Hand-over note, visit to the drives supplier

The customer sells 400 V servo amplifiers to builders of packaging and assembly machines. They want the matching motor built under contract and sold under their own label: an AC servo motor with a built-in encoder and two short leads. It drives one axis directly and spends its day on fast index moves. Volume is 20,000 a year.

**Output**
- 650 W: 2.07 N m at 3000 rpm continuous, 7.16 N m peak, 5000 rpm top speed.
- Rotor inertia no more than 0.85 × 10⁻⁴ kg m².
- Belt pull of 392 N, 5 mm from the shaft tip, with 147 N thrust either way. Bearings must last 20,000 h at 3000 rpm.

**Amplifier (exists)**
- Three-phase supply, 380 to 480 V; 2.2 A continuous, 7.7 A peak.
- Encoder: 5 V, one RS-485 pair, no battery, 8192 counts a turn, with pole position at switch-on. They index on it, so accuracy within the turn matters.
- M23 connectors, 6-pin power and 17-pin signal, on leads of at least 200 mm. Fitters pull on these.

**Machine (exists)**
- 80 mm square flange, 70 h7 pilot 3 mm high, four M6 screws on a 90 mm circle, put in from the motor side.
- Shaft 16 h6 with its tip 40 mm from the mounting face, 5 × 5 × 30 key, M5 thread 8 mm deep in the end.
- The pocket is 160 mm deep behind the mounting face and 90 mm wide, with 60 mm above the shaft axis for everything but the leads.
- Mass up to 3.8 kg with leads, because some axes travel.

**Surroundings**
- 40 °C still air, no fan.
- IP55, except at the shaft opening, which faces a dry machine interior.
- Electrical safety to IEC 60034-1.

**Cost**
They need a factory cost of about €110, leads included. Processes and suppliers are ours to choose.

## Design

**What the index moves and the belt ask for**

2.07 N m at 314 rad/s is 650 W. Peak torque is 3.5 times that, so the magnetic circuit is sized by the peak and the cooling by the continuous load.

With bearing centres 11 and 102 mm behind the mounting face, the belt pull acts 46 mm in front of the first. The front bearing carries 392 × 137/91 = 590 N and the rear one 392 × 46/91 = 198 N.

**1. A slim rotor with surface magnets**

The rotor is 35 mm across and its active length is 58 mm. Two rows of ten NdFeB arcs, 3 mm thick, sit on sintered steel cores. Inertia comes to about 0.27 for core and shaft, 0.28 for magnets and 0.18 for the rest: 0.73 × 10⁻⁴ kg m². A shorter 40 mm rotor of equal torque raises the active part by (40/35)², to a total near 0.9, which is over the limit.

At 5000 rpm each 5.5 g magnet pulls with 0.0055 × 0.0159 × 524² = 24 N, about 0.1 MPa on its bond. Glass tape is the second hold. The running gap is 0.5 mm.

**2. Twelve teeth, one coil on each**

A distributed winding has overlapping coil ends of about 20 mm. Mine stand 6.4 mm from the stack, so that choice would add some 27 mm and break the 160 mm limit.

Separate teeth would wind more tightly, but they mean twelve small stacks to join and hold round. At €110 I choose one-piece laminations, interlocked in the die, with 2.4 mm slot mouths for a winding needle. Each tooth takes 66 turns of 0.6 mm wire in room for 72.

- Resistance: 264 turns × 0.15 m × 0.0175 / 0.283 mm² = 2.4 Ω a phase.
- Cold copper loss: 3 × 2.2² × 2.4 = 35 W.
- Torque, estimated with magnets at 100 °C: 2.27 N m at 2.2 A and 7.3 N m at 7.7 A.
- Voltage at 5000 rpm: 2.27 × 524 / (3 × 2.2) × √3 = 312 V, or about 340 V with cold magnets. The lowest supply is 380 V, but under load the winding's own voltage drop comes on top.

**3. An aluminium body in four lengths**

The frame is extruded 6063, between a die-cast flange and rear bracket, with a cast cover over the encoder. Four M4 × 100 screws tie flange, frame and bracket together. A cast frame 89 mm long would need about 1.5 mm of draft a side at 1°, all to be bored away. A steel frame of this section would add 0.5 kg, which a travelling axis would have to carry.

The corners are relieved so that the M6 heads go in from behind. The wall is 6 mm from each screw's centre, and the head's radius is 5 mm.

The frame is shrunk on the stack with 0.09 mm. At 95 °C, aluminium outgrows steel by 11 × 10⁻⁶ × 74 × 75 = 0.06 mm, which leaves 0.03 mm. On a 2 mm wall with friction of 0.15, that holds roughly 100 N m at nominal sizes. Peak torque needs under a tenth of this grip, which the tolerances of bore and stack, not set yet, must leave.

**4. The front bearing locates, the rear one slides**

The front bearing is a 6204. Inward thrust goes through a circlip and the inner ring to the flange's shoulder. Outward thrust goes through the shaft's collar to a screwed retainer.

With belt pull and thrust together its equivalent load is about 640 N. At a catalogue rating of 12.7 kN, (12,700/640)³ million turns is about 43,000 h at 3000 rpm. A 6004 would land near 20,000 h with nothing in hand.

The rear 6201 slides against a wave washer, so heat cannot load the pair. At 32 mm outside it also passes through the 36 mm stator bore.

The shaft is C45. At its 16 mm shoulder, bending is 392 × 33 / 402 = 32 MPa, or 97 MPa with a notch factor of 3 for the sharp step. C45 stands about 250 MPa in rotating bending. Keyway and circlip groove bend less, at under 30 MPa before their notch effect.

**5. An optical encoder on its own bearings**

One count is 0.044°. A magnet-and-chip encoder is cheaper, but its error is typically several counts. A glass disc carries 1024 lines at 16 mm radius, 0.098 mm apart. The detector array doubles them, and four edges a period give 8192 counts. Three more tracks give the pole position.

The disc does not sit straight on the motor shaft. The rear bearing has 0.02 mm of play in its seat, so the shaft could shift 0.01 mm to either side, which is 0.8 of a count at the track. The encoder therefore has two 688 bearings and is built and aligned aside.

A 1:10 taper and one M3 screw join it to the shaft at any angle, so the zero is set there. A flat spring stops the housing from turning but lets it follow the shaft. I expect about 90 °C at the main board, so the electronics are 125 °C parts.

**6. Leads that must survive a pull, in 20 mm of height**

A standing cable gland takes about 20 mm, all the room above the frame, before the lead even bends. The power lead instead leaves forwards through a low moulded outlet. A crimped ferrule with a rectangular flange lies in two hooks there, and resin fills the outlet.

Its plug passes a window in the frame into a socket on the winding's connection board. Earth uses the same plug and ends at a screwed lug on the rear bracket. The encoder lead rises through a squeezed rubber seal and plugs into the main board.

**7. Closing the seams**

O-rings of 1.5 mm cord sit in 1.15 mm of room at both frame joints, a 23% squeeze. Flat gaskets close the cover and both outlets. Foam under the power outlet is squeezed from 1.5 to 1.0 mm, and steel sleeves carry the screw load. The outlet's seat on the bracket is milled flush with the frame, so that the plug enters square.

**Making it at 20,000 a year**

- Flange, retainer, bracket, cover and encoder housing: die-cast A380 with draft, machined only at seats, joints and holes.
- Laminations: progressive die. The die adds or omits a sheet to hold the stack length.
- Insulators, dust ring and outlets: glass-filled PBT, two-plate moulds without slides.
- Shaft: turned, milled, then ground on its seats. Balance rings, encoder shaft and disc hub: turned.
- Frame: sawn from its extrusion, faced, bored and slotted for the plug. Circuit boards: FR4.
- Rotor cores: pressed with their magnet ribs, sintered, reamed.
- Liners, label and gaskets: die cut. Encoder mount and outlet plate: stamped.
- Bought: bearings, magnets, code disc, light source, connectors, seals, screws.

**Putting it together**

1. Fit insulators and liners to the stack, wind, insert the slot wedges and solder on the connection board.
2. Shrink the stack into the frame and pot it under vacuum.
3. Press rings and cores on the shaft; bond, wrap, magnetise and balance. Add bearings and circlip.
4. Pass the rotor through the flange, screw on the retainer, and guide both into the stator.
5. Fit the rear bracket, tie screws and earth screw.
6. Plug in and screw down the potted power outlet.
7. Hold the rotor on a pole with direct current, turn the encoder to zero and tighten its taper screw, then the two screws of its mount.
8. Plug in the encoder lead through the cover, close the cover and seal the lead. Fit key and label.

For service, the encoder comes off with an M4 forcing screw once the cover is open, and its zero is then set again. Heat frees the front bearing's retaining compound.

**Check against the brief**

- Continuous torque: to be tested; estimate 2.27 N m.
- Peak torque: to be tested. The estimate is only 2% over 7.16 N m and leaves out leakage at the stack ends. This is the design's thinnest margin. Work that leakage out before release; if it takes the 2%, the stack must grow.
- 5000 rpm: to be tested; 340 V against 380 V leaves limited voltage for torque at top speed. How much torque is to be calculated with the winding's inductance.
- Inertia: 0.73 × 10⁻⁴ kg m² by calculation, against 0.85; to be tested.
- Belt pull and thrust: met by calculation; the thrust puts 49 N on each retainer screw, or 147 N on a circlip good for kilonewtons. Bearing life: about 43,000 h against fatigue at the worse bearing; the life of the sealed-in grease at running temperature is to be worked out from its maker's data and tested.
- Counts, pole position, 5 V supply and RS-485 pair: provided for, but the circuits on the two boards are not drawn; they must be designed, then tested. Accuracy within the turn: to be tested.
- Pocket: met; 145 of 160 mm deep, 80 of 90 mm wide, 54.4 of 60 mm above the axis.
- Mass: met by calculation, under 3.4 kg with leads, of 3.8 allowed.
- Flange, shaft and connectors: met as given.
- Leads: met, over 250 mm each for the 200 asked. Pull strength: to be tested, above all on the encoder lead, which only its squeezed seal holds. It needs a cord grip like the power lead's, which is not in the model yet.
- 40 °C without a fan, and IEC 60034-1: to be tested. First, hot copper and iron losses must be set against the heat that frame and flange can shed.
- IP55: to be tested, above all under the front of the power outlet, whose two screws both stand at its rear end. If it leaks there, the front needs a screw too. The shaft opening has no oil seal, as the brief allows, so this motor cannot go on an oil-filled gearbox.
- €110: not costed; parts and labour are still to be priced. One-piece laminations, die castings, an extruded frame and slide-free moulds serve it.

design.py (build123d, millimetres) builds the pieces and their assembly, and ends with product, the parts list, where each made piece names the folder of its shop programs. Its other words: bodies: what moves as one, the first standing still; joins: how the copies of a body hold; joints: a tree, each at 0 in the pose drawn; cables: drawn only; order: each copy with the way it comes from, and how far; show: about six seconds of the product at work; stands: false if it is held, hung or bolted down; mounted: what a wall, door or bench holds; yearly: how many are made in a year; spec: the ratings, loads, sizes and flows of such a product; drives: what moves each axis; tools: tool points with their payload. Part 1 of 2:

FILE: design.py
"""The motor's own frame: z runs from the mounting face to the rear, y points up. Names in _Z are depths behind that face."""

import math
from functools import cache

from build123d import *


# Housing
SQUARE, LENGTH = 80, 145
HALF = SQUARE / 2
RELIEF, RELIEF_R, EDGE_R = 25.5, 7, 2.5  # corner reliefs for the M6 mounting screws
FRAME_Z, BRACKET_Z, GASKET_Z = 16, 105, 111  # the three seams
GASKET_T, GASKET_SQUEEZE, GASKET_BORE, GASKET_HOLE = 1, 0.2, 71, 3.2
COVER_Z = GASKET_Z + GASKET_T - GASKET_SQUEEZE
STOCK = 0.5  # left on die castings for machining
LEAD_IN = 0.5
TIE_X, TIE_Y = 20.8, 35.3  # screw channels in the lobes
TIE_HOLES = [(sx * TIE_X, sy * TIE_Y) for sx in (1, -1) for sy in (1, -1)]
COVER_HOLES = [(y, x) for x, y in TIE_HOLES]
CLEAR = {2: 2.4, 2.5: 2.9, 3: 3.4, 4: 4.5}  # ISO 273 clearance holes
PITCH = {2: 0.4, 2.5: 0.45, 3: 0.5, 4: 0.7, 5: 0.8}

# Flange: pilot 70 h7, four holes for M6 on a 90 circle
FLANGE_T, CORNER_D, CORNER_R = 8, 106, 4
PILOT_D, PILOT_H, RECESS_D, RECESS_Z = 70, 3, 67, 3
MOUNT_CIRCLE, MOUNT_HOLE = 90, 7
UNDERCUT_DEPTH, UNDERCUT_W = 0.25, 1  # at the pilot's root, so that a sharp-edged bore seats on the face
RETAINER_CIRCLE = 57
TIE_THREAD, RETAINER_THREAD = 10.5, 7  # tapped depths
SPIGOT_L, REAR_SPIGOT_L, SPIGOT_PLAY, SPIGOT_WALL = 4.5, 4, 0.05, 3
ORING_CORD, GROOVE_W, GROOVE_DEPTH, GROOVE_AT = 1.5, 2, 1.15, 1

# Bearings: bore, outside, width, outside of the inner ring
FRONT_BEARING, FRONT_BEARING_Z = (20, 47, 14, 28.6), 4  # 6204
REAR_BEARING, REAR_BEARING_Z = (12, 32, 10, 18.4), 97  # 6201
ENCODER_BEARING, ENCODER_BEARING_Z = (8, 16, 5, 10.6), 117  # 688
FRONT_SHOULDER_D, FRONT_SHOULDER_T = 41, 2
WAVE_GAP, REAR_PLAY, GLUE_PLAY = 1.5, 0.02, 0.02
CIRCLIP_T, CIRCLIP_GROOVE_D, CIRCLIP_GROOVE_W = 1.2, 19, 1.3  # DIN 471, 20 x 1.2

# Bearing retainer
RETAINER_D, RETAINER_T, DOME_D, DOME_H, SHAFT_HOLE, NOSE_PLAY = 66, 2, 51, 4, 20.5, 0.1

# Stator: twelve open slots round ten poles; the die adds or leaves out a sheet to hold the stack's length within 0.25
SLOTS, LAYERS, LAYER_T = 12, 116, 0.5
STACK_Z, STACK_L = 28, LAYERS * LAYER_T
STACK_END = STACK_Z + STACK_L
STATOR_D, STATOR_BORE, FRONT_BORE, SHRINK_FIT = 74, 36, 73, 0.09  # 0.03 of it is left with the frame at 95 deg C
TOOTH_W, SHOE_R, SHOE_TIP, YOKE_R, SLOT_MOUTH, PUNCH_R = 5.4, 19.7, 0.7, 32.5, 2.4, 0.3
INTERLOCK_R, INTERLOCK_D, INTERLOCK_H = 28, 1.5, 0.25
PEG_R, PEG_D, PEG_L, NOTCH_D = 34.3, 2, 2.5, 1.6
SLOT_ANGLE = 360 / SLOTS

# Winding: a needle of 1.7 lays it in place; a coil's room holds 72 turns with 0.2 of bow
WIRE_D, TURNS = 0.6, 66  # 2.4 ohms a phase
WINDING_IN, WINDING_OUT, COIL_BUILD, NEEDLE_WAY = 20.4, 32.1, 4.2, 1.9
LINER_T, LINER_R, LINER_OUT = 0.25, 0.3, 1.7
CAP_H, CAP_R, FINGER_H = 2.2, 0.8, 4.4  # the end insulators, over each tooth
CORE_W, CORE_L = TOOTH_W + 2 * LINER_T, STACK_L + 2 * CAP_H
FRONT_RING_D, REAR_RING_D, PIN_SEAT, TOWER_H, FENCE_H = 72, 73.2, 5.2, 7, 9.6
PIN_R, PIN_X, PIN_D, PIN_L, PIN_DEPTH, PIN_HOLE = 33.8, 3.6, 1, 7, 2.8, 1.3
PIN_Z = STACK_END + PIN_SEAT - PIN_DEPTH
WEDGE_R, WEDGE_W, WEDGE_T, STEM_T, STEM_END, WEDGE_L = 19.7, 3.6, 0.8, 1.1, 33, 66
BOARD_T = 1.6
RING_BOARD_D, RING_BOARD_BORE, RING_BOARD_Z, RING_BOARD_PLAY = 71, 39, STACK_END + TOWER_H, 0.3
RING_BOARD_TOP = RING_BOARD_Z + BOARD_T
POTTING_Z, POTTING_END, POTTING_BORE = 20.9, 96, 36.4

# Plug and socket of the power lead: U, V, W and earth; in that sequence the shaft turns forward, anticlockwise seen from the load
PHASE_PITCH, PHASE_ROWS, PHASE_HOLE, LEG_END = 3.5, (26, 22.5), 1.3, 0.5
NOSE_W, NOSE_T, NOSE_Y, WINDOW_Z, WINDOW_L, WINDOW_W = 14.4, 4, 26.5, 98.6, 17.4, 5
PHASE_SOCKET_W, PHASE_SOCKET_H, PHASE_SOCKET_Y = 16.6, 7, (20.5, 32.5)

# Shaft: 16 h6, key 5 x 5 x 30 (DIN 6885 AB), end tapped M5
SHAFT_D, TIP_Z, SHOULDER_Z = 16, -40, -2
KEY_W, KEY_L, KEY_FIT, KEYWAY_DEPTH, END_THREAD = 5, 30, 0.03, 3, 8  # keyway P9
COLLAR_D, JOURNAL_FIT, CORE_FIT, CENTRE_D = 25, 0.01, 0.06, 3.6  # the rotor's seat is 20 x6, so that its aluminium rings stay tight when hot
TAPER_D, TAPER_Z, SHAFT_END_Z, TAPER, TAPER_THREAD = 9, 108, 115, 1 / 10, 8.5  # the encoder's 1:10 taper, tapped M3

# Rotor
POLES, ROWS, ROTOR_BORE, ROTOR_CORE_D, MAGNET_T, WRAP_T = 10, 2, 20, 28.6, 3, 0.2
ROW_L, CORE_BORE, RIB_W, RIB_H = STACK_L / ROWS, ROTOR_BORE + 0.02, 1.1, 0.6
MAGNET_PLAY = 0.2  # each core is so much longer than its magnets, which go in between the two rings
ROTOR_CORE_L, ROTOR_Z, ROTOR_END = ROW_L + MAGNET_PLAY, STACK_Z - MAGNET_PLAY, STACK_END + MAGNET_PLAY
MAGNET_ARC, MAGNET_CROWN, MAGNET_BEVEL = 31, 24, 0.4  # the bevelled edges smooth the torque
BALANCE_D, BALANCE_T = 34, 3

# Rear bracket
BRACKET_T = GASKET_Z - BRACKET_Z
DECK_D, DECK_H, RIM_W, WEB_Z, WEB_T, BRACKET_HOLE = 70.8, 2, 2.4, 109, 3, 20
TIE_SEAT, TIE_COUNTERBORE = 1.8, 7.2
EARTH_AT, EARTH_Z, EARTH_SEAT, EARTH_HOLE, EARTH_FACE, WASHER_T = (19, 22), 103, 111.5, 3.6, 8, 0.4
LUG_X, LUG_W, LUG_T, LUG_COLLAR, LUG_HOLE = 10.6, 6, 0.8, 1, 1.5

# Encoder
ENCODER_SHAFT_Z, ENCODER_SHAFT_END, HEAD_D, SOCKET_END, FORCING_THREAD, SCREW_WAY = 109, 132.5, 12, 115.7, 6, 4.2
ENCODER_MOUNT_Z, MOUNT_T, HOUSING_Z = 115.5, 0.5, 122
MOUNT_FOOT, MOUNT_LEG_X, PAD_D, BLADE_W, TIE_BAR_W, MOUNT_RING = (-17, 26), 18, 6.5, 1.4, 4.5, (24, 15)
HOUSING_D, HOUSING_T, HOUSING_LIP_D, HOUSING_FACE_D, LEG_THREAD = 54, 3, 13, 46, 6.3
HUB_Z = ENCODER_BEARING_Z + 2 * ENCODER_BEARING[2]
HUB_BORE, HUB_L, DISC_Z = 7, 4.5, 129.4
DISC_D, DISC_BORE, DISC_PLAY, DISC_T, TRACK_R = 38, 12, 0.2, 1, 16  # the play lets the disc be centred by its track
DETECTOR_Z, DETECTOR_T, DETECTOR_TOP, DETECTOR_BORE = 127, 1, -9, 22
DETECTOR_HOLES, DOWELS = [(12.5, -18.3), (-12.5, -18.3)], [(8.3, -17.6), (-8.3, -17.6)]
DOWEL_D, DOWEL_L, DOWEL_HOLE, DOWEL_SWELL = 2, 6, 2.05, 0.08
MAIN_BOARD_Z, MAIN_BOARD_D, MAIN_BOARD_BORE, BOARD_HOLE = 133, 51, 6.5, 2.2
MAIN_BOARD_TOP = MAIN_BOARD_Z + BOARD_T
POST_R, POST_ANGLES, POST_THREAD = 22.5, (45, 135, 195, 345), 5.2
DUST_RING_Z, DUST_RING_WALL = HOUSING_Z + HOUSING_T, 1.2
DUST_RING_HOLES, COLUMN_D = [(6.5, -23), (-6.5, -23)], 5
BRIDGE_W, BRIDGE_T, LAMP_COLLAR, LAMP_LEG_X, LAMP_HOLE = 8, 2, 2, 7, 1.5
LAMP_D, LAMP_L, LAMP_WIRE, LAMP_PLAY, LAMP_SOCKET_L = 4.7, 5.2, 0.45, 0.1, 3  # TO-46 can with its lens
HEADER_AT, HEADER_PITCH, HEADER_HOLE, HEADER_PIN_D, PIN_END = (-17.6, -14), 1.27, 0.65, 0.45, 0.8
HEADER_H, HEADER_SOCKET_H, HEADER_REACH = 1.5, 3.4, 2.6
SOCKET_Y, SOCKET_WAYS, SOCKET_PITCH, SOCKET_HOLE = 12, 5, 2, 0.75  # PH pattern
PLUG_Z = MAIN_BOARD_TOP + 2.4

# Encoder cover
COVER_L, COVER_WALL, COVER_FLOOR = LENGTH - COVER_Z, 2, 3
SCREW_RECESS, SCREW_ROOM = 5, 4
TIE_LAND, PAD_Y, GLAND_THREAD, COVER_PLAY = 1.6, 31.4, 5.3, 0.4

# Outlets, label and leads
OUTLET_W, OUTLET_L, OUTLET_H, OUTLET_WALL, OUTLET_BEVEL = 28, 25, 13.4, 1.8, (4.5, 3.3)
OUTLET_Z = 99
OUTLET_PAD_W = 30  # its seat on the rear bracket is milled flat, so that the plug stands square in its socket
OUTLET_SCREW_X, OUTLET_SCREW_Y, OUTLET_SEAT, OUTLET_THREAD = 10.5, 9, 10.4, 5.3
OUTLET_GASKET_T, OUTLET_FOOT, FOOT_D = 1.5, 1, 6.2
LIMITER_D, LIMITER_BORE, LIMITER_L = 4.5, 3, 12
POWER_LEAD_D, POWER_LEAD_H, GROMMET_D, GROMMET_GRIP = 7.5, 6.2, 9.4, 0.3
OUTLET_Y, LEAD_Y = HALF + OUTLET_FOOT, HALF + OUTLET_FOOT + POWER_LEAD_H
CORE_D, CORE_BEND = 1.5, 4.5
JACKET_Z, FERRULE_Z = WINDOW_Z - CORE_BEND, OUTLET_Z - OUTLET_L / 2 + OUTLET_WALL + 0.3
FERRULE_L, FERRULE_AF, FERRULE_BITE, FERRULE_FLANGE = 5, 8.2, 0.4, (12, 9.6, 1)
GUIDE_T, GUIDE_X, EAR_X = 1.1, 8, (6.6, 8.8)
GLAND_Z, GLAND_L, GLAND_W, GLAND_H, GLAND_SEAT, GLAND_PLAY, GLAND_SCREW_X = 119, 32, 12, 8, 39.6, 0.4, 11
ENCODER_LEAD_D, ENCODER_LEAD_HOLE, SEAL_D, PLATE_T = 6, 6.6, 9.2, 1.5
SPACER_D, PLATE_HOLE, GLAND_FLOOR, PLUG_WAY = 5, 7.4, 2.4, 13.4
LABEL_W, LABEL_L, LABEL_T, LABEL_Z = 44, 24, 0.1, 51

# Connectors: M23 x 1 outside thread, drawn as rings
SHELL_D, SHELL_BORE, SHELL_THREAD, SHELL_L, GRIP_D, CONNECTOR_L = 23, 20.6, 13, 20, 32, 65
INSERT_FACE, INSERT_END, NUT_AT = 12, 30, 43
POWER_CONNECTOR, ENCODER_CONNECTOR = ((-121, -81), 16), ((-87, -22), 39)  # mouth on the floor, and heading


def polar(radius, angle):
    return radius * math.cos(math.radians(angle)), radius * math.sin(math.radians(angle))


def rotated(x, y, angle):
    return polar(math.hypot(x, y), math.degrees(math.atan2(y, x)) + angle)


MOUNT_HOLES = [polar(MOUNT_CIRCLE / 2, 45 + 90 * k) for k in range(4)]
RETAINER_HOLES = [polar(RETAINER_CIRCLE / 2, 90 + 120 * k) for k in range(3)]
MOUNT_FEET, MOUNT_LEGS = [MOUNT_FOOT, (-MOUNT_FOOT[0], -MOUNT_FOOT[1])], [(MOUNT_LEG_X, 0), (-MOUNT_LEG_X, 0)]
POSTS = [polar(POST_R, a) for a in POST_ANGLES]
TOOTH_ANGLES = [(k + 0.5) * SLOT_ANGLE for k in range(SLOTS)]
INTERLOCKS = [polar(INTERLOCK_R, a) for a in TOOTH_ANGLES]
PEG_HOLES, NOTCHES = [polar(PEG_R, a) for a in TOOTH_ANGLES[1::3]], [polar(STATOR_D / 2, a) for a in TOOTH_ANGLES[::3]]
COIL_PINS = [rotated(PIN_R, side * PIN_X, a) for a in TOOTH_ANGLES for side in (-1, 1)]
PHASE_PADS = [((k - 1.5) * PHASE_PITCH, PHASE_ROWS[k % 2]) for k in range(4)]
LUG_LEGS = [(LUG_X, EARTH_AT[1] + side * (LUG_W / 2 - 1)) for side in (-1, 1)]
OUTLET_SCREWS = [(side * OUTLET_SCREW_X, OUTLET_SCREW_Y) for side in (1, -1)]
HEADER_PINS = [(HEADER_AT[0] + i * HEADER_PITCH, HEADER_AT[1] + j * HEADER_PITCH) for j in (1.5, 0.5, -0.5, -1.5) for i in (-0.5, 0.5)]
SOCKET_PINS = [((2 - k) * SOCKET_PITCH, SOCKET_Y) for k in range(SOCKET_WAYS)]
LAMP_LEGS = [(-LAMP_LEG_X, -TRACK_R), (LAMP_LEG_X, -TRACK_R)]
POWER_PINS = [polar(5, 60 * k) for k in range(6)]
ENCODER_PINS = [(0, 0), *(polar(3.4, 90 + 72 * k) for k in range(5)), *(polar(6.8, 90 + 360 / 11 * k) for k in range(11))]


# Shared features

def outline(corners, plane=Plane.XY):
    """A polygon through (u, v) or (u, v, corner radius)."""
    with BuildSketch() as s:
        Polygon(*[c[:2] for c in corners], align=None)
        for radius in {c[2] for c in corners if len(c) == 3}:
            rounded = [c[:2] for c in corners if c[2:] == (radius,)]
            fillet([v for v in s.vertices() if any(math.dist((v.X, v.Y), c) < 1e-6 for c in rounded)], radius)
    return plane * s.sketch


def rounded_rectangle(width, height, radius, x=0, y=0):
    return [(x + i * width / 2, y + j * height / 2, radius) for i, j in ((-1, -1), (1, -1), (1, 1), (-1, 1))]


def section(*corners):
    """The half section of a round piece, as (radius, z)."""
    return outline(corners, Plane.XZ)


def circles(diameter, *centres):
    with BuildSketch() as s:
        with Locations(*centres or [(0, 0)]):
            Circle(diameter / 2)
    return s.sketch


def rectangles(width, height, radius, *centres):
    with BuildSketch() as s:
        with Locations(*centres or [(0, 0)]):
            RectangleRounded(width, height, radius)
    return s.sketch


def slots(length, width, *centres):
    with BuildSketch() as s:
        with Locations(*centres or [(0, 0)]):
            SlotOverall(length, width)
    return s.sketch


def spokes(inner, outer, width, count, first):
    with BuildSketch() as s:
        with PolarLocations((inner + outer) / 2, count, first):
            Rectangle(outer - inner, width)
    return s.sketch


def prism(sketch, start, end, angle=0, true_at=None):
    """The sketch from z = start to z = end, narrowing that way by the draft angle."""
    neutral, solids = Plane.XY.offset(start if true_at is None else true_at), []
    for face in sketch.faces():
        with BuildPart() as p:
            extrude(Plane.XY.offset(start) * face, amount=end - start, dir=(0, 0, 1))
            if angle:
                draft([f for f in p.faces() if abs(f.normal_at().Z) < 0.5], neutral, angle if end > start else -angle)
        solids += p.solids()
    return Part(solids)


def drill_depth(size, thread):
    return thread + 2.5 * PITCH[size]


def tapped(size, thread):
    """A blind tapped hole down from z = 0, with the tap drill and its point."""
    core, depth = (size - PITCH[size]) / 2, drill_depth(size, thread)
    with BuildPart() as p:
        revolve(section((0, 0), (size / 2, 0), (size / 2, -thread), (core, -thread), (core, -depth), (0, -depth - 0.36 * core)))
    return p.part


def sleeve(outside, bore, length, edge=0):
    with BuildPart() as p:
        with BuildSketch():
            Circle(outside / 2)
            Circle(bore / 2, mode=Mode.SUBTRACT)
        extrude(amount=length)
        if edge:
            chamfer(p.edges().filter_by(GeomType.CIRCLE), edge)
    return p.part


def body_outline(inset=0):
    """The square section with its four relieved corners."""
    with BuildSketch() as s:
        Rectangle(SQUARE - 2 * inset, SQUARE - 2 * inset)
        with GridLocations(SQUARE, SQUARE, 2, 2):
            side = SQUARE - 2 * (RELIEF - inset)
            RectangleRounded(side, side, RELIEF_R + inset, mode=Mode.SUBTRACT)
        fillet([v for v in s.vertices() if max(abs(v.X), abs(v.Y)) > HALF - inset - 0.1], max(EDGE_R - inset, 1.2))
    return s.sketch


def spigot_waste(bore, seam, way, length):
    """What is turned off round a spigot that stands on z = seam: seam face, O-ring groove and lead-in."""
    r = (bore - SPIGOT_PLAY) / 2
    floor = bore / 2 - GROOVE_DEPTH
    corners = [(60, 0), (r, 0), (r, GROOVE_AT), (floor, GROOVE_AT), (floor, GROOVE_AT + GROOVE_W), (r, GROOVE_AT + GROOVE_W),
               (r, length - LEAD_IN), (r - LEAD_IN, length), (30, length), (30, length + 1), (60, length + 1)]
    return section(*[(x, seam + way * z) for x, z in corners])


# Housing

@cache
def flange_casting():
    seat, back = FRONT_BEARING[1] / 2, FRONT_BEARING_Z + FRONT_BEARING[2]
    spigot, top = FRONT_BORE / 2, FRAME_Z + SPIGOT_L + STOCK
    with BuildSketch() as plate:
        Rectangle(SQUARE, SQUARE)
        Circle(CORNER_D / 2, mode=Mode.INTERSECT)
        fillet(plate.vertices(), CORNER_R)
    with BuildPart() as p:
        add(prism(plate.sketch, -STOCK, FLANGE_T, 1))
        add(prism(body_outline(), -STOCK, FRAME_Z + STOCK, 1))
        add(prism(circles(PILOT_D + 2.5 * STOCK), -STOCK, -PILOT_H - STOCK, 3))
        add(prism(circles(FRONT_BORE + 2.5 * STOCK), FRAME_Z, top, 2))
        # Cored out behind the bearing boss, with six ribs; three carry the retainer's screws
        inner = spigot - SPIGOT_WALL
        revolve(section((0, top + 1), (inner, top + 1), (inner - 0.6, RECESS_Z + 3, 1.5), (seat + 3.6, RECESS_Z + 3, 1.5),
                        (seat + 3, back + FRONT_SHOULDER_T), (0, back + FRONT_SHOULDER_T)), mode=Mode.SUBTRACT)
        add(prism(spokes(seat + 1, inner + 1, 7, 3, 90), RECESS_Z + 1, 14, 2))
        add(prism(spokes(seat + 1, inner + 1, 3, 3, 30), RECESS_Z + 1, 14, 2))
        # Recess and bearing pocket
        revolve(section((0, -5), (RECESS_D / 2 - STOCK + 0.2, -5), (RECESS_D / 2 - STOCK - 0.2, RECESS_Z - STOCK, 1),
                        (seat - STOCK + 0.2, RECESS_Z - STOCK), (seat - STOCK - 0.3, back - STOCK, 1), (FRONT_SHOULDER_D / 2 + 0.15, back - STOCK),
                        (FRONT_SHOULDER_D / 2, back + FRONT_SHOULDER_T), (FRONT_SHOULDER_D / 2, top + 2), (0, top + 2)), mode=Mode.SUBTRACT)
        add(prism(circles(MOUNT_HOLE - 0.6, *MOUNT_HOLES), -STOCK, FLANGE_T, 2), mode=Mode.SUBTRACT)
        add(prism(circles(5, *COVER_HOLES), FRAME_Z + STOCK, RECESS_Z, 2), mode=Mode.SUBTRACT)
        add(prism(circles(3.2, *TIE_HOLES), FRAME_Z + STOCK, FRAME_Z - TIE_THREAD - 1.5, 1.2), mode=Mode.SUBTRACT)
        add(prism(circles(3.6, *[rotated(side * 15, 36.3, 90 * k) for side in (1, -1) for k in range(4)]), FRAME_Z + STOCK, RECESS_Z + 1, 2), mode=Mode.SUBTRACT)
    return p.part


UNDERCUT = [(PILOT_D / 2, -UNDERCUT_W), (PILOT_D / 2 - UNDERCUT_DEPTH, -0.4 * UNDERCUT_W), (PILOT_D / 2 - UNDERCUT_DEPTH, 0)]


def make_flange():
    seat, back, recess = (FRONT_BEARING[1] + GLUE_PLAY) / 2, FRONT_BEARING_Z + FRONT_BEARING[2], RECESS_D / 2
    with BuildPart() as p:
        add(flange_casting())
        # Mounting face, pilot, recess and bearing seat
        revolve(section((60, 0), *UNDERCUT[::-1], (PILOT_D / 2, 0.4 - PILOT_H), (PILOT_D / 2 - 0.4, -PILOT_H), (recess, -PILOT_H),
                        (recess, RECESS_Z), (seat + LEAD_IN, RECESS_Z), (seat, RECESS_Z + LEAD_IN), (seat, back), (0, back), (0, -5), (60, -5)),
                mode=Mode.SUBTRACT)
        revolve(spigot_waste(FRONT_BORE, FRAME_Z, 1, SPIGOT_L), mode=Mode.SUBTRACT)
        add(prism(circles(MOUNT_HOLE, *MOUNT_HOLES), 0, FLANGE_T), mode=Mode.SUBTRACT)
        with Locations(*[(x, y, FRAME_Z) for x, y in TIE_HOLES]):
            add(tapped(4, TIE_THREAD), mode=Mode.SUBTRACT)
        with Locations(*[(x, y, RECESS_Z) for x, y in RETAINER_HOLES]):
            add(tapped(3, RETAINER_THREAD), rotation=(180, 0, 0), mode=Mode.SUBTRACT)
    return p.part


@cache
def retainer_casting():
    """z = 0 lies on the floor of the flange's recess."""
    rim, dome, nose = RETAINER_D / 2, DOME_D / 2, FRONT_BEARING_Z - RECESS_Z + STOCK
    hole, relief, seat = SHAFT_HOLE / 2 - STOCK, FRONT_SHOULDER_D / 2, FRONT_BEARING[1] / 2 + STOCK
    with BuildPart() as p:
        revolve(section((hole, 0.3 - DOME_H), (relief - 0.6, 0.3 - DOME_H), (relief, -DOME_H), (dome, -DOME_H, 0.8), (dome + 0.4, -RETAINER_T, 0.8),
                        (rim - 0.1, -RETAINER_T), (rim, STOCK), (seat, STOCK), (seat - 0.1, nose), (relief, nose),
                        (relief - 0.4, RETAINER_T + 0.1 - DOME_H, 1), (hole + 0.1, RETAINER_T + 0.1 - DOME_H)))
        add(prism(circles(7.4, *RETAINER_HOLES), -DOME_H, -RETAINER_T, 5), mode=Mode.SUBTRACT)
    return p.part


def make_bearing_retainer():
    nose, seat = FRONT_BEARING_Z - RECESS_Z, (FRONT_BEARING[1] - NOSE_PLAY) / 2
    with BuildPart() as p:
        add(retainer_casting())
        revolve(section((40, 0), (seat, 0), (seat, nose - 0.3), (seat - 0.3, nose), (SHAFT_HOLE / 2, nose), (SHAFT_HOLE / 2, -5), (0, -5), (0, 3), (40, 3)),
                mode=Mode.SUBTRACT)
        with Locations(*RETAINER_HOLES):
            Hole(CLEAR[3] / 2)
    return p.part


def frame_profile():
    """The extruded section, with its screw channels and stock in its bore."""
    with BuildSketch() as s:
        add(body_outline())
        Circle(FRONT_BORE / 2 - STOCK, mode=Mode.SUBTRACT)
        with Locations(*TIE_HOLES, *COVER_HOLES):
            Circle(CLEAR[4] / 2, mode=Mode.SUBTRACT)
    return s.sketch


def make_frame():
    length, step = BRACKET_Z - FRAME_Z, STACK_Z - FRAME_Z
    front, rear = FRONT_BORE / 2, STATOR_D / 2
    with BuildPart() as p:
        extrude(frame_profile(), amount=length)
        # Bore with a shoulder for the stack and 20 degree lead-ins for the O-rings
        revolve(section((0, 0), (front + 0.3, 0), (front, 0.8), (front, step), (rear, step), (rear, length - 0.8), (rear + 0.3, length), (0, length)),
                mode=Mode.SUBTRACT)
        # Window for the power lead's plug
        with BuildSketch(Plane.XZ.offset(-HALF)):
            with Locations((0, WINDOW_Z - FRAME_Z)):
                SlotOverall(WINDOW_L, WINDOW_W)
        extrude(amount=10, mode=Mode.SUBTRACT)
    return p.part


@cache
def bracket_casting():
    """z = 0 lies on the frame."""
    seat, mouth = REAR_BEARING[1] / 2, REAR_BEARING_Z - BRACKET_Z
    floor, rim = mouth + REAR_BEARING[2] + WAVE_GAP, BRACKET_T + DECK_H
    web, inner = WEB_Z - BRACKET_Z, STATOR_D / 2 - SPIGOT_WALL
    deck, earth = web + WEB_T, EARTH_Z - BRACKET_Z - STOCK
    with BuildPart() as p:
        add(prism(body_outline(), BRACKET_T + STOCK, -STOCK, 1.5, true_at=BRACKET_T / 2))
        add(prism(rectangles(OUTLET_PAD_W, 4 * STOCK, 0.3, (0, HALF - STOCK)), BRACKET_T + STOCK, -STOCK, 1.5, true_at=BRACKET_T / 2))
        add(prism(circles(STATOR_D + 2.5 * STOCK), 0, -REAR_SPIGOT_L - STOCK, 2))
        # The cover's pilot is a rim round the deck; two posts carry the encoder's mount
        add(prism(circles(DECK_D + 2.5 * STOCK), BRACKET_T, rim, 2))
        add(prism(circles(DECK_D - 2 * RIM_W), rim, deck, 10), mode=Mode.SUBTRACT)
        add(prism(circles(PAD_D, *MOUNT_FEET), deck, ENCODER_MOUNT_Z - BRACKET_Z + STOCK, 3, true_at=ENCODER_MOUNT_Z - BRACKET_Z))
        revolve(section((0, -9), (inner + 0.2, -9), (inner - 0.6, web, 1.5), (0, web)), mode=Mode.SUBTRACT)
        # Bearing boss, ribs, and the boss for the earth lug
        add(prism(circles(2 * seat + 7.4), web, mouth - STOCK, 2))
        add(prism(spokes(seat + 1, inner + 1, 2.6, 6, 30), web, 1, 3))
        add(prism(spokes(math.hypot(*EARTH_AT), inner + 1, 4, 1, math.degrees(math.atan2(*EARTH_AT[::-1]))), web, earth + 1, 3))
        add(prism(circles(7.6, EARTH_AT), web, earth, 3))
        revolve(section((0, -9), (seat - STOCK + 0.2, -9), (seat - STOCK - 0.3, floor - STOCK, 1), (BRACKET_HOLE / 2 + 0.2, floor - STOCK),
                        (BRACKET_HOLE / 2, deck), (0, deck)), mode=Mode.SUBTRACT)
    return p.part


def make_rear_bracket():
    seat, mouth = (REAR_BEARING[1] + REAR_PLAY) / 2, REAR_BEARING_Z - BRACKET_Z
    floor, rim, top = mouth + REAR_BEARING[2] + WAVE_GAP, BRACKET_T + DECK_H, ENCODER_MOUNT_Z - BRACKET_Z
    with BuildPart() as p:
        add(bracket_casting())
        revolve(spigot_waste(STATOR_D, 0, -1, REAR_SPIGOT_L), mode=Mode.SUBTRACT)
        # Sliding seat of the rear bearing
        revolve(section((0, -9), (22, -9), (22, mouth), (seat + LEAD_IN, mouth), (seat, mouth + LEAD_IN), (seat, floor), (0, floor)), mode=Mode.SUBTRACT)
        # Gasket face, pilot of the cover, and the tops of the posts
        revolve(section((60, BRACKET_T), (DECK_D / 2, BRACKET_T), (DECK_D / 2, rim - 0.3), (DECK_D / 2 - 0.4, rim + 0.1), (DECK_D / 2 - 0.4, top),
                        (0, top), (0, top + 2), (60, top + 2)), mode=Mode.SUBTRACT)
        with Locations(*[(x, y, BRACKET_T) for x, y in TIE_HOLES]):
            CounterBoreHole(CLEAR[4] / 2, TIE_COUNTERBORE / 2, BRACKET_T - TIE_SEAT)
        with Locations(*COVER_HOLES, *MOUNT_FEET):
            Hole(3 / 2)
        # The earth joint has a bare spot face on each side
        add(prism(circles(EARTH_FACE, EARTH_AT), EARTH_Z - BRACKET_Z, mouth), mode=Mode.SUBTRACT)
        add(prism(circles(TIE_COUNTERBORE, EARTH_AT), EARTH_SEAT - BRACKET_Z, top), mode=Mode.SUBTRACT)
        with Locations(EARTH_AT):
            Hole(EARTH_HOLE / 2)
        # Seat of the power outlet, flush with the frame
        split(bisect_by=Plane.XZ.offset(-HALF))
        with Locations(*[(x, HALF, OUTLET_Z + y - BRACKET_Z) for x, y in OUTLET_SCREWS]):
            add(tapped(2.5, OUTLET_THREAD), rotation=(-90, 0, 0), mode=Mode.SUBTRACT)
    return p.part


def make_cover_gasket():
    with BuildPart() as p:
        with BuildSketch():
            add(body_outline())
            Circle(GASKET_BORE / 2, mode=Mode.SUBTRACT)
            with Locations(*COVER_HOLES):
                Circle(GASKET_HOLE / 2, mode=Mode.SUBTRACT)
        extrude(amount=GASKET_T)
    return p.part


def screw_corners(room, screws=COVER_HOLES):
    """Four corners of the lobes, out from so far inside their screws."""
    return rectangles(20, 20, room, *[(x + math.copysign(10 - room, x), y + math.copysign(10 - room, y)) for x, y in screws])


@cache
def cover_casting():
    seat = COVER_L - SCREW_RECESS
    with BuildSketch() as room:
        # Screw bosses, bosses that press the gasket all round the tie screws, and four ribs that centre the cover
        add(body_outline(COVER_WALL))
        add(screw_corners(SCREW_ROOM - 0.3), mode=Mode.SUBTRACT)
        add(screw_corners(TIE_COUNTERBORE / 2 + TIE_LAND, TIE_HOLES), mode=Mode.SUBTRACT)
        add(spokes((DECK_D + COVER_PLAY) / 2, HALF, 2, 4, 45), mode=Mode.SUBTRACT)
    with BuildPart() as hollow:
        add(prism(room.sketch, -STOCK, COVER_L - COVER_FLOOR, 1.1, true_at=0))
        # Pads for the outlet's blind screws; they start behind the bracket's deck
        pads = rectangles(9, 2 * (HALF - PAD_Y), 1.5, (GLAND_SCREW_X + 1.5, HALF), (-GLAND_SCREW_X - 1.5, HALF))
        add(prism(pads, COVER_L, DECK_H, 1.1, true_at=GLAND_Z - COVER_Z), mode=Mode.SUBTRACT)
        add(prism(screw_corners(SCREW_ROOM + COVER_WALL + 0.3), COVER_L, seat - COVER_WALL, 3), mode=Mode.SUBTRACT)
    with BuildPart() as p:
        add(prism(body_outline(), -STOCK, COVER_L, 0.8, true_at=0))
        fillet(p.edges().group_by(Axis.Z)[-1], 1.2)
        add(prism(screw_corners(SCREW_ROOM), COVER_L, seat, 3), mode=Mode.SUBTRACT)
        add(hollow.part, mode=Mode.SUBTRACT)
        add(prism(circles(4.4, *COVER_HOLES), -STOCK, 16, 1.5), mode=Mode.SUBTRACT)
        add(prism(circles(TIE_COUNTERBORE - 0.8, *TIE_HOLES), -STOCK, COVER_L - COVER_FLOOR, 1.5), mode=Mode.SUBTRACT)
    return p.part


def make_encoder_cover():
    with BuildPart() as p:
        add(cover_casting())
        split(bisect_by=Plane.XY)
        with Locations(*COVER_HOLES):
            Hole(CLEAR[3] / 2)
        # Seat of the encoder outlet
        top = Plane((0, GLAND_SEAT, GLAND_Z - COVER_Z), (1, 0, 0), (0, 1, 0))
        with BuildSketch(top):
            SlotOverall(GLAND_L + GLAND_PLAY, GLAND_W + GLAND_PLAY)
        extrude(amount=1, mode=Mode.SUBTRACT)
        # The lead's plug passes this slot
        with BuildSketch(top):
            SlotOverall(PLUG_WAY, ENCODER_LEAD_HOLE)
        extrude(amount=-2 * COVER_WALL, mode=Mode.SUBTRACT)
        with Locations(top):
            with GridLocations(2 * GLAND_SCREW_X, 0, 2, 1):
                add(tapped(3, GLAND_THREAD), mode=Mode.SUBTRACT)
    return p.part


LABEL_CORNERS = rounded_rectangle(LABEL_W, LABEL_L, 1)


def make_label():
    with BuildPart() as p:
        extrude(outline(LABEL_CORNERS), amount=LABEL_T)
    return p.part


# Stator

def mirrored(half):
    """An outline from its half on one side of x."""
    return [*half, *[(x, -y, *r) for x, y, *r in half[::-1] if y]]


def inset(path, depth):
    """An open path of straight lines, moved so far to its right."""
    ways = [(Vector(b) - Vector(a)).normalized() for a, b in zip(path, path[1:])]
    rights = [Vector(way.Y, -way.X) for way in (ways[0], *ways, ways[-1])]
    return [tuple(Vector(p) + (a + b) * (depth / (1 + a.dot(b))))[:2] for p, a, b in zip(path, rights, rights[1:])]


# The wall of the slot that lies along x: from the tip of one shoe, out along its tooth and round the yoke to the next tip
SLOT_WALL = mirrored([(STATOR_BORE / 2 + SHOE_TIP, SLOT_MOUTH / 2), *[rotated(r, -TOOTH_W / 2, SLOT_ANGLE / 2) for r in (SHOE_R, YOKE_R)],
                      (YOKE_R / math.cos(math.radians(SLOT_ANGLE / 2)), 0)])
SLOT_CORNERS = [(STATOR_BORE / 2 - 1, SLOT_MOUTH / 2), *SLOT_WALL, (STATOR_BORE / 2 - 1, -SLOT_MOUTH / 2)]
LAMINATION_D = STATOR_D + SHRINK_FIT


def round_the_stator(corners, first=0):
    with BuildSketch() as s:
        with PolarLocations(0, SLOTS, first):
            add(outline(corners))
    return s.sketch


def make_stator_lamination():
    """A half-sheared peg on each tooth is pressed into the pit of the next sheet in the die, so that the stack leaves it as one pack."""
    with BuildPart() as p:
        with BuildSketch():
            Circle(LAMINATION_D / 2)
            Circle(STATOR_BORE / 2, mode=Mode.SUBTRACT)
            add(round_the_stator(SLOT_CORNERS), mode=Mode.SUBTRACT)  # without the radii of the punches
            add(circles(PEG_D, *PEG_HOLES), mode=Mode.SUBTRACT)
            add(circles(NOTCH_D, *NOTCHES), mode=Mode.SUBTRACT)
        extrude(amount=LAYER_T)
        add(prism(circles(INTERLOCK_D, *INTERLOCKS), LAYER_T, LAYER_T + INTERLOCK_H))
        add(prism(circles(INTERLOCK_D, *INTERLOCKS), 0, INTERLOCK_H), mode=Mode.SUBTRACT)
    return p.part


LINER_L = STACK_L + 2 * LINER_OUT


def make_slot_liner():
    """Covers all the iron of a slot, and laps the end insulators."""
    creased = lambda path, radius: [path[0], *[(*corner, radius) for corner in path[1:-1]], path[-1]]
    with BuildPart() as p:
        extrude(outline(creased(SLOT_WALL, LINER_R + LINER_T) + creased(inset(SLOT_WALL, LINER_T), LINER_R)[::-1]), amount=LINER_L, dir=(0, 0, 1))
    return p.part


def on_tooth(k, depth=0):
    """z runs out along tooth k, y along the stack."""
    angle = TOOTH_ANGLES[0] + k * SLOT_ANGLE
    return Plane((0, 0, depth), (*polar(1, angle + 90), 0), (*polar(1, angle), 0)).location


def end_insulator(outside, height):
    """A ring on the yoke, a rounded cap on each tooth and a finger on each shoe; z = 0 lies on the stack."""
    with BuildSketch() as ring:
        Circle(outside / 2)
        RegularPolygon(YOKE_R, SLOTS, major_radius=False, mode=Mode.SUBTRACT)
    half, bore = TOOTH_W / 2, STATOR_BORE / 2 + 0.1
    cap = outline([(-half, 0), (half, 0), (half, CAP_H, CAP_R), (-half, CAP_H, CAP_R)])
    finger = mirrored([(bore, half + 0.5), (SHOE_R - 0.7, half + 0.5), (SHOE_R, half), (WINDING_IN - 0.1, half)])
    with BuildPart() as p:
        add(prism(ring.sketch, 0, height, 0.7))
        with Locations(*[on_tooth(k) for k in range(SLOTS)]):
            add(prism(cap, SHOE_R, YOKE_R + 1))
        add(prism(round_the_stator(finger, TOOTH_ANGLES[0]), 0, FINGER_H, 0.6))
        add(prism(circles(PEG_D - 0.1, *PEG_HOLES), 0, -PEG_L, 5))
    return p.part


@cache
def make_front_insulator():
    return end_insulator(FRONT_RING_D, CAP_H + COIL_BUILD)


@cache
def make_rear_insulator():
    """It also holds the coils' pins; its towers carry the connection board, and its fence centres it and screens it from the frame."""
    seat = (RING_BOARD_D + RING_BOARD_PLAY) / 2
    with BuildPart() as p:
        add(end_insulator(REAR_RING_D, FENCE_H))
        revolve(section((YOKE_R - 1, PIN_SEAT), (seat - 0.05, PIN_SEAT), (seat, FENCE_H - 0.6), (seat + 0.3, FENCE_H), (YOKE_R - 1, FENCE_H)), mode=Mode.SUBTRACT)
        add(prism(spokes(YOKE_R + 0.2, seat + 0.3, 4, SLOTS, TOOTH_ANGLES[0]), PIN_SEAT, TOWER_H, 1))
        add(prism(circles(PIN_D - 0.04, *COIL_PINS), PIN_SEAT, PIN_SEAT - PIN_DEPTH), mode=Mode.SUBTRACT)
        add(prism(circles(INTERLOCK_D + 0.5, *INTERLOCKS), 0, 2 * INTERLOCK_H, 5), mode=Mode.SUBTRACT)
    return p.part


def make_terminal_pin():
    with BuildPart() as p:
        add(prism(circles(PIN_D), 0, PIN_L))
        chamfer(p.edges().filter_by(GeomType.CIRCLE), 0.25)
    return p.part


def coil_envelope():
    """The room of the turns, clear of the needle's way, and both ends wrapped twice round their pins."""
    lean = math.radians(SLOT_ANGLE / 2)
    knee = (CORE_W / 2 + COIL_BUILD + NEEDLE_WAY / 2 / math.cos(lean)) / math.tan(lean)
    turns = rectangles(CORE_W + 2 * COIL_BUILD, CORE_L + 2 * COIL_BUILD, CAP_R + COIL_BUILD)
    seat = STACK_L / 2 + PIN_SEAT
    with BuildPart() as p:
        add(prism(turns, knee, WINDING_OUT))
        add(prism(turns, knee, WINDING_IN, SLOT_ANGLE / 2))
        add(prism(circles(WIRE_D, (PIN_X, seat + WIRE_D), (-PIN_X, seat + WIRE_D)), WINDING_OUT - 1, PIN_R))
        with BuildSketch(Plane.XZ.offset(-seat)):
            with Locations((PIN_X, PIN_R), (-PIN_X, PIN_R)):
                Circle(PIN_D / 2 + WIRE_D)
        extrude(amount=-2 * WIRE_D)
    return p.part


def make_coil():
    with BuildPart() as p:
        add(coil_envelope())
        add(prism(rectangles(CORE_W, CORE_L, CAP_R), WINDING_IN, WINDING_OUT), mode=Mode.SUBTRACT)
        with BuildSketch(Plane.XZ.offset(-STACK_L / 2 - PIN_SEAT)):
            with Locations((PIN_X, PIN_R), (-PIN_X, PIN_R)):
                Circle(PIN_D / 2 + GLUE_PLAY)
        extrude(amount=-2 * WIRE_D, mode=Mode.SUBTRACT)
    return p.part


@cache
def make_phase_insulator():
    """A T-wedge with pointed ends: its stem parts two coils, and its head shuts the slot over the liner's lips. z runs out along the slot."""
    pointed = lambda w: [(x, y) for y, x in mirrored([(-WEDGE_L / 2, w / 2 - 0.15 * w), (2 - WEDGE_L / 2, w / 2), (WEDGE_L / 2 - 2, w / 2), (WEDGE_L / 2, w / 2 - 0.15 * w)])]
    with BuildPart() as p:
        add(prism(outline(pointed(WEDGE_W)), WEDGE_R, WEDGE_R + WEDGE_T, 2))
        add(prism(outline(pointed(STEM_T)), WEDGE_R + WEDGE_T, STEM_END, 0.55))
    return p.part


def make_potting():
    """Two caps round the coil ends, the rear one over the connection board and all its joints, joined through the mouths of the slots."""
    bore, front, rear = POTTING_BORE / 2, STACK_Z - CAP_H, STACK_END + CAP_H
    lip, root = map(Vector, inset(SLOT_WALL, LINER_T)[:2])
    mouth = mirrored([(bore + 0.1, SLOT_MOUTH / 2), SLOT_WALL[0], tuple(lip)[:2], tuple(lip + (root - lip) * ((WEDGE_R - lip.X) / (root.X - lip.X)))[:2]])
    with BuildPart() as p:
        revolve(section((bore, POTTING_Z), (FRONT_BORE / 2, POTTING_Z), (FRONT_BORE / 2, front - 0.2), (bore, front - 0.2)))
        revolve(section((bore, rear + 0.2), (STATOR_D / 2, rear + 0.2), (STATOR_D / 2, POTTING_END), (bore, POTTING_END)))
        add(prism(round_the_stator(mouth), front - 0.2, rear + 0.2))
        with Locations(*[on_tooth(k, STACK_Z + STACK_L / 2) for k in range(SLOTS)]):
            add(coil_envelope(), mode=Mode.SUBTRACT)
        with Locations(*[on_tooth(k + 0.5, STACK_Z + STACK_L / 2) for k in range(SLOTS)]):
            add(make_phase_insulator(), mode=Mode.SUBTRACT)
        with Locations(Location((0, 0, STACK_Z), (0, 180, 0))):
            add(make_front_insulator(), mode=Mode.SUBTRACT)
        with Locations((0, 0, STACK_END)):
            add(make_rear_insulator(), mode=Mode.SUBTRACT)
        add(prism(ring_board_outline(), RING_BOARD_Z, RING_BOARD_TOP), mode=Mode.SUBTRACT)
        add(prism(circles(PIN_D, *COIL_PINS), PIN_Z, PIN_Z + PIN_L), mode=Mode.SUBTRACT)
        with Locations((0, 0, RING_BOARD_TOP)):
            add([make_phase_socket(), make_earth_lug()], mode=Mode.SUBTRACT)
    return p.part


def ring_board_outline():
    with BuildSketch() as s:
        Circle(RING_BOARD_D / 2)
        Circle(RING_BOARD_BORE / 2, mode=Mode.SUBTRACT)
    return s.sketch


def make_connection_board():
    with BuildPart() as p:
        extrude(ring_board_outline(), amount=BOARD_T)
        for size, places in ((PIN_HOLE, COIL_PINS), (PHASE_HOLE, PHASE_PADS), (LUG_HOLE, LUG_LEGS)):
            with Locations(*places):
                Hole(size / 2)
    return p.part


def nose_outline(play=0):
    """The section of the power lead's plug; one corner is cut off as its key."""
    w, t = NOSE_W / 2 + play, NOSE_T / 2 + play
    return outline([(-w, -t, 1.4), (w, -t, 1.4), (w, t - 1.6), (w - 1.6, t), (-w, t, 1.4)], Plane.XZ)


def make_phase_socket():
    """It opens toward the frame's window; z = 0 is the top of the connection board. Its contacts are left out"""
    back, mouth = PHASE_SOCKET_Y
    with BuildPart() as p:
        add(prism(rectangles(PHASE_SOCKET_W, mouth - back, 0.5, (0, (mouth + back) / 2)), 0, PHASE_SOCKET_H))
        extrude(Pos(0, NOSE_Y - 0.3, WINDOW_Z - RING_BOARD_TOP) * nose_outline(0.1), amount=mouth - back, dir=(0, 1, 0), mode=Mode.SUBTRACT)
        chamfer(p.faces().sort_by(Axis.Y)[-1].inner_wires()[0].edges(), 0.4)
        add(prism(circles(PHASE_HOLE - 0.2, *PHASE_PADS), 0, -BOARD_T - LEG_END))
    return p.part


def make_earth_lug():
    """It stands in the connection board, and its arm springs to the bracket's boss; z = 0 is the top of the board."""
    (x, y), top, left = EARTH_AT, EARTH_Z - RING_BOARD_TOP, LUG_X - LUG_T / 2
    side = outline([(left, 0), (left + LUG_T, 0), (left + LUG_T, top - LUG_T, LUG_T), (x, top - LUG_T), (x, top), (left, top, 2 * LUG_T)], Plane.XZ.offset(-y))
    with BuildPart() as p:
        extrude(side, amount=LUG_W / 2, both=True)
        add(prism(circles(LUG_W, EARTH_AT), top - LUG_T, top))
        add(prism(circles(4.2, EARTH_AT), top - LUG_T - LUG_COLLAR, top))
        add(prism(rectangles(LUG_T, 1.1, 0.1, *LUG_LEGS), 0, -BOARD_T - LEG_END))
        with Locations(EARTH_AT):
            Hole(3 / 2)
    return p.part


# Rotor

def shaft_steps():
    """Diameter and rear end of each step, from the tip."""
    return [(SHAFT_D, SHOULDER_Z), (FRONT_BEARING[0] + JOURNAL_FIT, FRONT_BEARING_Z + FRONT_BEARING[2]), (COLLAR_D, ROTOR_Z - BALANCE_T),
            (ROTOR_BORE + CORE_FIT, ROTOR_END + BALANCE_T + 1), (SHAFT_D, REAR_BEARING_Z),
            (REAR_BEARING[0] + JOURNAL_FIT, TAPER_Z)]


def stepped(start, steps, edge):
    """The half section of a stepped shaft, every outer corner chamfered."""
    corners, sizes = [(0, start)], [0, *(d for d, _ in steps), 0]
    for before, (d, end), after in zip(sizes, steps, sizes[2:]):
        corners += [(d / 2 - edge, start), (d / 2, start + edge)] if d > before else [(d / 2, start)]
        corners += [(d / 2, end - edge), (d / 2 - edge, end)] if d > after else [(d / 2, end)]
        start = end
    return [*corners, (0, start)]


def taper(depth):
    """Radius and depth of a point on the encoder's taper."""
    return (TAPER_D - TAPER * (depth - TAPER_Z)) / 2, depth


def taper_nose(stock=0):
    (root, _), (tip, _) = taper(TAPER_Z), taper(SHAFT_END_Z - LEAD_IN)
    return [(root + stock, TAPER_Z), (tip + stock, SHAFT_END_Z - LEAD_IN - stock), (tip - LEAD_IN, SHAFT_END_Z), (0, SHAFT_END_Z)]


def key_outline(width):
    with BuildSketch() as s:
        Rectangle(width, KEY_L - width / 2, align=(Align.CENTER, Align.MIN))
        with Locations((0, KEY_L - width / 2)):
            Circle(width / 2)
    return s.sketch


def make_shaft():
    with BuildPart() as p:
        revolve(section(*stepped(TIP_Z, shaft_steps(), LEAD_IN)[:-1], *taper_nose()))
        with Locations((0, 0, FRONT_BEARING_Z - CIRCLIP_GROOVE_W)):
            add(sleeve(COLLAR_D, CIRCLIP_GROOVE_D, CIRCLIP_GROOVE_W), mode=Mode.SUBTRACT)
        with Locations((0, 0, TIP_Z)):
            add(tapped(5, END_THREAD), rotation=(180, 0, 0), mode=Mode.SUBTRACT)
        revolve(section((0, TIP_Z), (3, TIP_Z), (0, TIP_Z + 3)), mode=Mode.SUBTRACT)
        extrude(Plane((0, SHAFT_D / 2, TIP_Z), (1, 0, 0), (0, -1, 0)) * key_outline(KEY_W - KEY_FIT), amount=KEYWAY_DEPTH, mode=Mode.SUBTRACT)
        with Locations((0, 0, SHAFT_END_Z)):
            add(tapped(3, TAPER_THREAD), mode=Mode.SUBTRACT)
        revolve(section((0, SHAFT_END_Z), (CENTRE_D / 2, SHAFT_END_Z), (0, SHAFT_END_Z - CENTRE_D / 2 * math.sqrt(3))), mode=Mode.SUBTRACT)
    return p.part


def make_key():
    with BuildPart() as p:
        extrude(key_outline(KEY_W), amount=KEY_W)
        chamfer([e for e in p.edges() if abs(e.center().Z - KEY_W / 2) > 2 and e.center().Y > 1], 0.2)
    return p.part


def core_outline():
    with BuildSketch() as s:
        Circle(ROTOR_CORE_D / 2)
        add(spokes(ROTOR_CORE_D / 2 - 1, ROTOR_CORE_D / 2 + RIB_H, RIB_W, POLES, 180 / POLES))
    return s.sketch


def make_rotor_core():
    """One for each row of magnets, which lie between its ribs."""
    with BuildPart() as p:
        extrude(core_outline(), amount=ROTOR_CORE_L)
        with Locations(Location((0, 0, 0), (180, 0, 0))):
            CounterSinkHole(CORE_BORE / 2, CORE_BORE / 2 + LEAD_IN, counter_sink_angle=90)
    return p.part


def make_balance_ring():
    return sleeve(BALANCE_D, ROTOR_BORE, BALANCE_T, 0.3)


def make_magnet():
    inner = ROTOR_CORE_D / 2 + GLUE_PLAY
    outer = ROTOR_CORE_D / 2 + MAGNET_T
    edge, crown = MAGNET_ARC / 2, MAGNET_CROWN / 2
    with BuildPart() as p:
        with BuildSketch():
            with BuildLine():
                CenterArc((0, 0), inner, -edge, MAGNET_ARC)
                CenterArc((0, 0), outer, -crown, MAGNET_CROWN)
                for side in (1, -1):
                    Polyline(polar(inner, side * edge), polar(outer - MAGNET_BEVEL, side * edge), polar(outer, side * crown))
            make_face()
        extrude(amount=ROW_L, dir=(0, 0, 1))
    return p.part


def make_rotor_wrap():
    over = ROTOR_CORE_D + 2 * MAGNET_T
    return sleeve(over + 2 * WRAP_T, over + GLUE_PLAY, STACK_L)


def ball_track(bearing, play):
    """The ring of balls, drawn as the torus that they sweep."""
    bore, outside, width, _ = bearing
    with BuildPart() as p:
        with Locations((0, 0, width / 2)):
            Torus((bore + outside) / 4, 0.15 * (outside - bore) + play)
    return p.part


def inner_ring(bearing):
    bore, _, width, ring = bearing
    with BuildPart() as p:
        add(sleeve(ring, bore, width, 0.3))
        add(ball_track(bearing, 0.03), mode=Mode.SUBTRACT)
    return p.part


def outer_ring(bearing):
    _, outside, width, ring = bearing
    with BuildPart() as p:
        add(sleeve(outside, ring + 0.6, width, 0.3))
        add(ball_track(bearing, 0))
    return p.part

def make_circlip():
    with BuildPart() as p:
        with BuildSketch():
            with Locations((0, -0.5)):
                Circle(CIRCLIP_GROOVE_D / 2 + 2.1)
            add(rectangles(9, 5, 1.8, (0, 11)))
            Circle(CIRCLIP_GROOVE_D / 2, mode=Mode.SUBTRACT)
            Rectangle(1.6, 30, align=(Align.CENTER, Align.MIN), mode=Mode.SUBTRACT)
            add(circles(2, (2.6, 11.5), (-2.6, 11.5)), mode=Mode.SUBTRACT)
        extrude(amount=CIRCLIP_T)
    return p.part


def make_wave_washer():
    """Three waves of 0.3 strip, drawn 0.1 into the ring and the seat that they press on."""
    strip, outer, inner = 0.3, REAR_BEARING[1] / 2 - 0.3, REAR_BEARING[1] / 2 - 3.3
    rise = (WAVE_GAP + 0.2 - strip) / 2
    edges = [Edge.make_spline([Vector(*polar(r, a), rise * (1 + math.cos(math.radians(3 * a))) - 0.1) for a in range(0, 360, 15)], periodic=True)
             for r in (inner, outer)]
    with BuildPart() as p:
        extrude(Face.make_surface_from_curves(*edges), amount=strip, dir=(0, 0, 1))
    return p.part


# Encoder

def encoder_shaft_steps():
    steps = [(HEAD_D, ENCODER_BEARING_Z - 0.6), (ENCODER_BEARING[0] + 2, ENCODER_BEARING_Z), (ENCODER_BEARING[0] - GLUE_PLAY, HUB_Z - 0.2),
             (HUB_BORE - GLUE_PLAY, ENCODER_SHAFT_END)]
    return [(d, end - ENCODER_SHAFT_Z) for d, end in steps]


def taper_socket():
    (mouth, _), (floor, _) = taper(ENCODER_SHAFT_Z + 0.3), taper(SOCKET_END)
    return [(mouth + 0.3, 0), (mouth, 0.3), (floor, SOCKET_END - ENCODER_SHAFT_Z)]


def make_encoder_shaft():
    """A screw through it draws it onto the motor shaft's taper; its own M4 thread takes a forcing screw that lifts it off."""
    floor, length = SOCKET_END - ENCODER_SHAFT_Z, ENCODER_SHAFT_END - ENCODER_SHAFT_Z
    with BuildPart() as p:
        revolve(section(*stepped(0, encoder_shaft_steps(), 0.3)))
        revolve(section((0, 0), *taper_socket(), (4 / 2, floor), (4 / 2, floor + FORCING_THREAD), (SCREW_WAY / 2, floor + FORCING_THREAD),
                        (SCREW_WAY / 2, length), (0, length)), mode=Mode.SUBTRACT)
    return p.part


HUB_STEPS = [(10, DISC_Z - 1 - HUB_Z), (17, DISC_Z - HUB_Z), (DISC_BORE - DISC_PLAY, HUB_L)]


def make_disc_hub():
    with BuildPart() as p:
        revolve(section(*stepped(0, HUB_STEPS, 0.2)))
        with Locations(Location((0, 0, 0), (180, 0, 0))):
            CounterSinkHole(HUB_BORE / 2, HUB_BORE / 2 + 0.3, counter_sink_angle=90)
    return p.part


def make_code_disc():
    return sleeve(DISC_D, DISC_BORE, DISC_T)


def make_encoder_mount():
    """A flat spring that keeps the encoder from turning and lets it follow the shaft in every other way, without play or sliding.

    Two blades along x run from the bracket's posts to the ends of a tie bar, and two along y from there to the housing's legs.
    """
    (foot_x, y), x = MOUNT_FOOT, MOUNT_LEG_X
    with BuildPart() as p:
        with BuildSketch() as s:
            SlotCenterToCenter(2 * math.hypot(x, y), TIE_BAR_W, rotation=math.degrees(math.atan2(y, x)))
            Circle(MOUNT_RING[0] / 2)
            for side in (1, -1):
                with Locations((side * (x + foot_x) / 2, side * y)):
                    Rectangle(x - foot_x, BLADE_W)
                with Locations((side * x, side * y / 2)):
                    Rectangle(BLADE_W, y)
            add(circles(PAD_D, *MOUNT_FEET, *MOUNT_LEGS))
            fillet([v for v in s.vertices() if sharp(s.sketch, v)], 0.8)
            Circle(MOUNT_RING[1] / 2, mode=Mode.SUBTRACT)
            add(circles(CLEAR[3], *MOUNT_FEET, *MOUNT_LEGS), mode=Mode.SUBTRACT)
        extrude(amount=MOUNT_T)
    return p.part


def sharp(sketch, vertex):
    ways = [e.tangent_at(t) for e in sketch.edges() for t in (0, 1) if (e @ t - Vector(vertex)).length < 1e-5]
    return abs(ways[0].dot(ways[1])) < 0.99


def detector_bosses():
    with BuildSketch() as s:
        for screw, dowel in zip(DETECTOR_HOLES, DOWELS):
            SlotCenterPoint((Vector(screw) + Vector(dowel)) / 2, screw, 4.6)
    return s.sketch


@cache
def housing_casting():
    """z = 0 is the front face of its plate."""
    seat, mouth, floor = ENCODER_BEARING[1] / 2, ENCODER_BEARING_Z - HOUSING_Z, HUB_Z - HOUSING_Z
    with BuildPart() as p:
        add(prism(circles(HOUSING_D + 0.4), -STOCK, HOUSING_T, 2))
        revolve(section((0, mouth), (seat + 2.3, mouth), (seat + 2.6, 0), (seat + 2.5, HOUSING_T), (seat + 2.3, floor + 1), (0, floor + 1)))
        add(prism(circles(PAD_D + 0.5, *MOUNT_LEGS), -STOCK, ENCODER_MOUNT_Z + MOUNT_T - HOUSING_Z - STOCK, 2))
        add(prism(circles(5, *POSTS), HOUSING_T, MAIN_BOARD_Z - HOUSING_Z, 2))
        add(prism(detector_bosses(), HOUSING_T, DETECTOR_Z - HOUSING_Z + STOCK, 3))
        revolve(section((0, mouth - 1), (seat - STOCK + 0.2, mouth - 1), (seat - STOCK - 0.3, floor - STOCK, 0.5), (HOUSING_LIP_D / 2 + 0.1, floor - STOCK),
                        (HOUSING_LIP_D / 2, floor + 1), (0, floor + 1)), mode=Mode.SUBTRACT)
    return p.part


def make_encoder_housing():
    seat, mouth, floor = (ENCODER_BEARING[1] + GLUE_PLAY) / 2, ENCODER_BEARING_Z - HOUSING_Z, HUB_Z - HOUSING_Z
    feet = ENCODER_MOUNT_Z + MOUNT_T - HOUSING_Z
    with BuildPart() as p:
        add(housing_casting())
        revolve(section((40, 0), (HOUSING_FACE_D / 2, 0), (HOUSING_FACE_D / 2, feet), (seat + 0.3, feet), (seat + 0.3, mouth), (seat, mouth + 0.3), (seat, floor),
                        (0, floor), (0, feet - 1), (40, feet - 1)), mode=Mode.SUBTRACT)
        with Locations(*[(x, y, feet) for x, y in MOUNT_LEGS]):
            add(tapped(3, LEG_THREAD), rotation=(180, 0, 0), mode=Mode.SUBTRACT)
        with Locations(*[(x, y, MAIN_BOARD_Z - HOUSING_Z) for x, y in POSTS]):
            add(tapped(2, POST_THREAD), mode=Mode.SUBTRACT)
        # The detector's bosses are faced to set its gap to the disc, and two dowels set it on the track
        add(prism(circles(TIE_COUNTERBORE, *DETECTOR_HOLES, *DOWELS), DETECTOR_Z - HOUSING_Z, DETECTOR_Z - HOUSING_Z + 1), mode=Mode.SUBTRACT)
        with Locations(*DETECTOR_HOLES, *DUST_RING_HOLES, *DOWELS):
            Hole(2 / 2)
    return p.part


def lamp_bridge(room=0):
    """The dust ring's support and bridge in plan, with so much room round them."""
    x, y = DUST_RING_HOLES[0]
    with BuildSketch() as s:
        add(rectangles(2 * x + COLUMN_D + 2 * room, 12, COLUMN_D / 2 + room, (0, y + COLUMN_D / 2 + room - 6)))
        add(rectangles(BRIDGE_W + 2 * room, 20, 1.5 + room, (0, BRIDGE_W / 2 + room - TRACK_R - 10)))
    return s.sketch


def detector_outline():
    x, y = DUST_RING_HOLES[0]
    with BuildSketch() as s:
        Circle(MAIN_BOARD_D / 2)
        with Locations((0, DETECTOR_TOP)):
            Rectangle(44, 20, align=(Align.CENTER, Align.MAX), mode=Mode.INTERSECT)
        Circle(DETECTOR_BORE / 2, mode=Mode.SUBTRACT)
        add(rectangles(2 * x + COLUMN_D + 0.8, 12, COLUMN_D / 2, (0, y + COLUMN_D / 2 - 5.6)), mode=Mode.SUBTRACT)
    return s.sketch
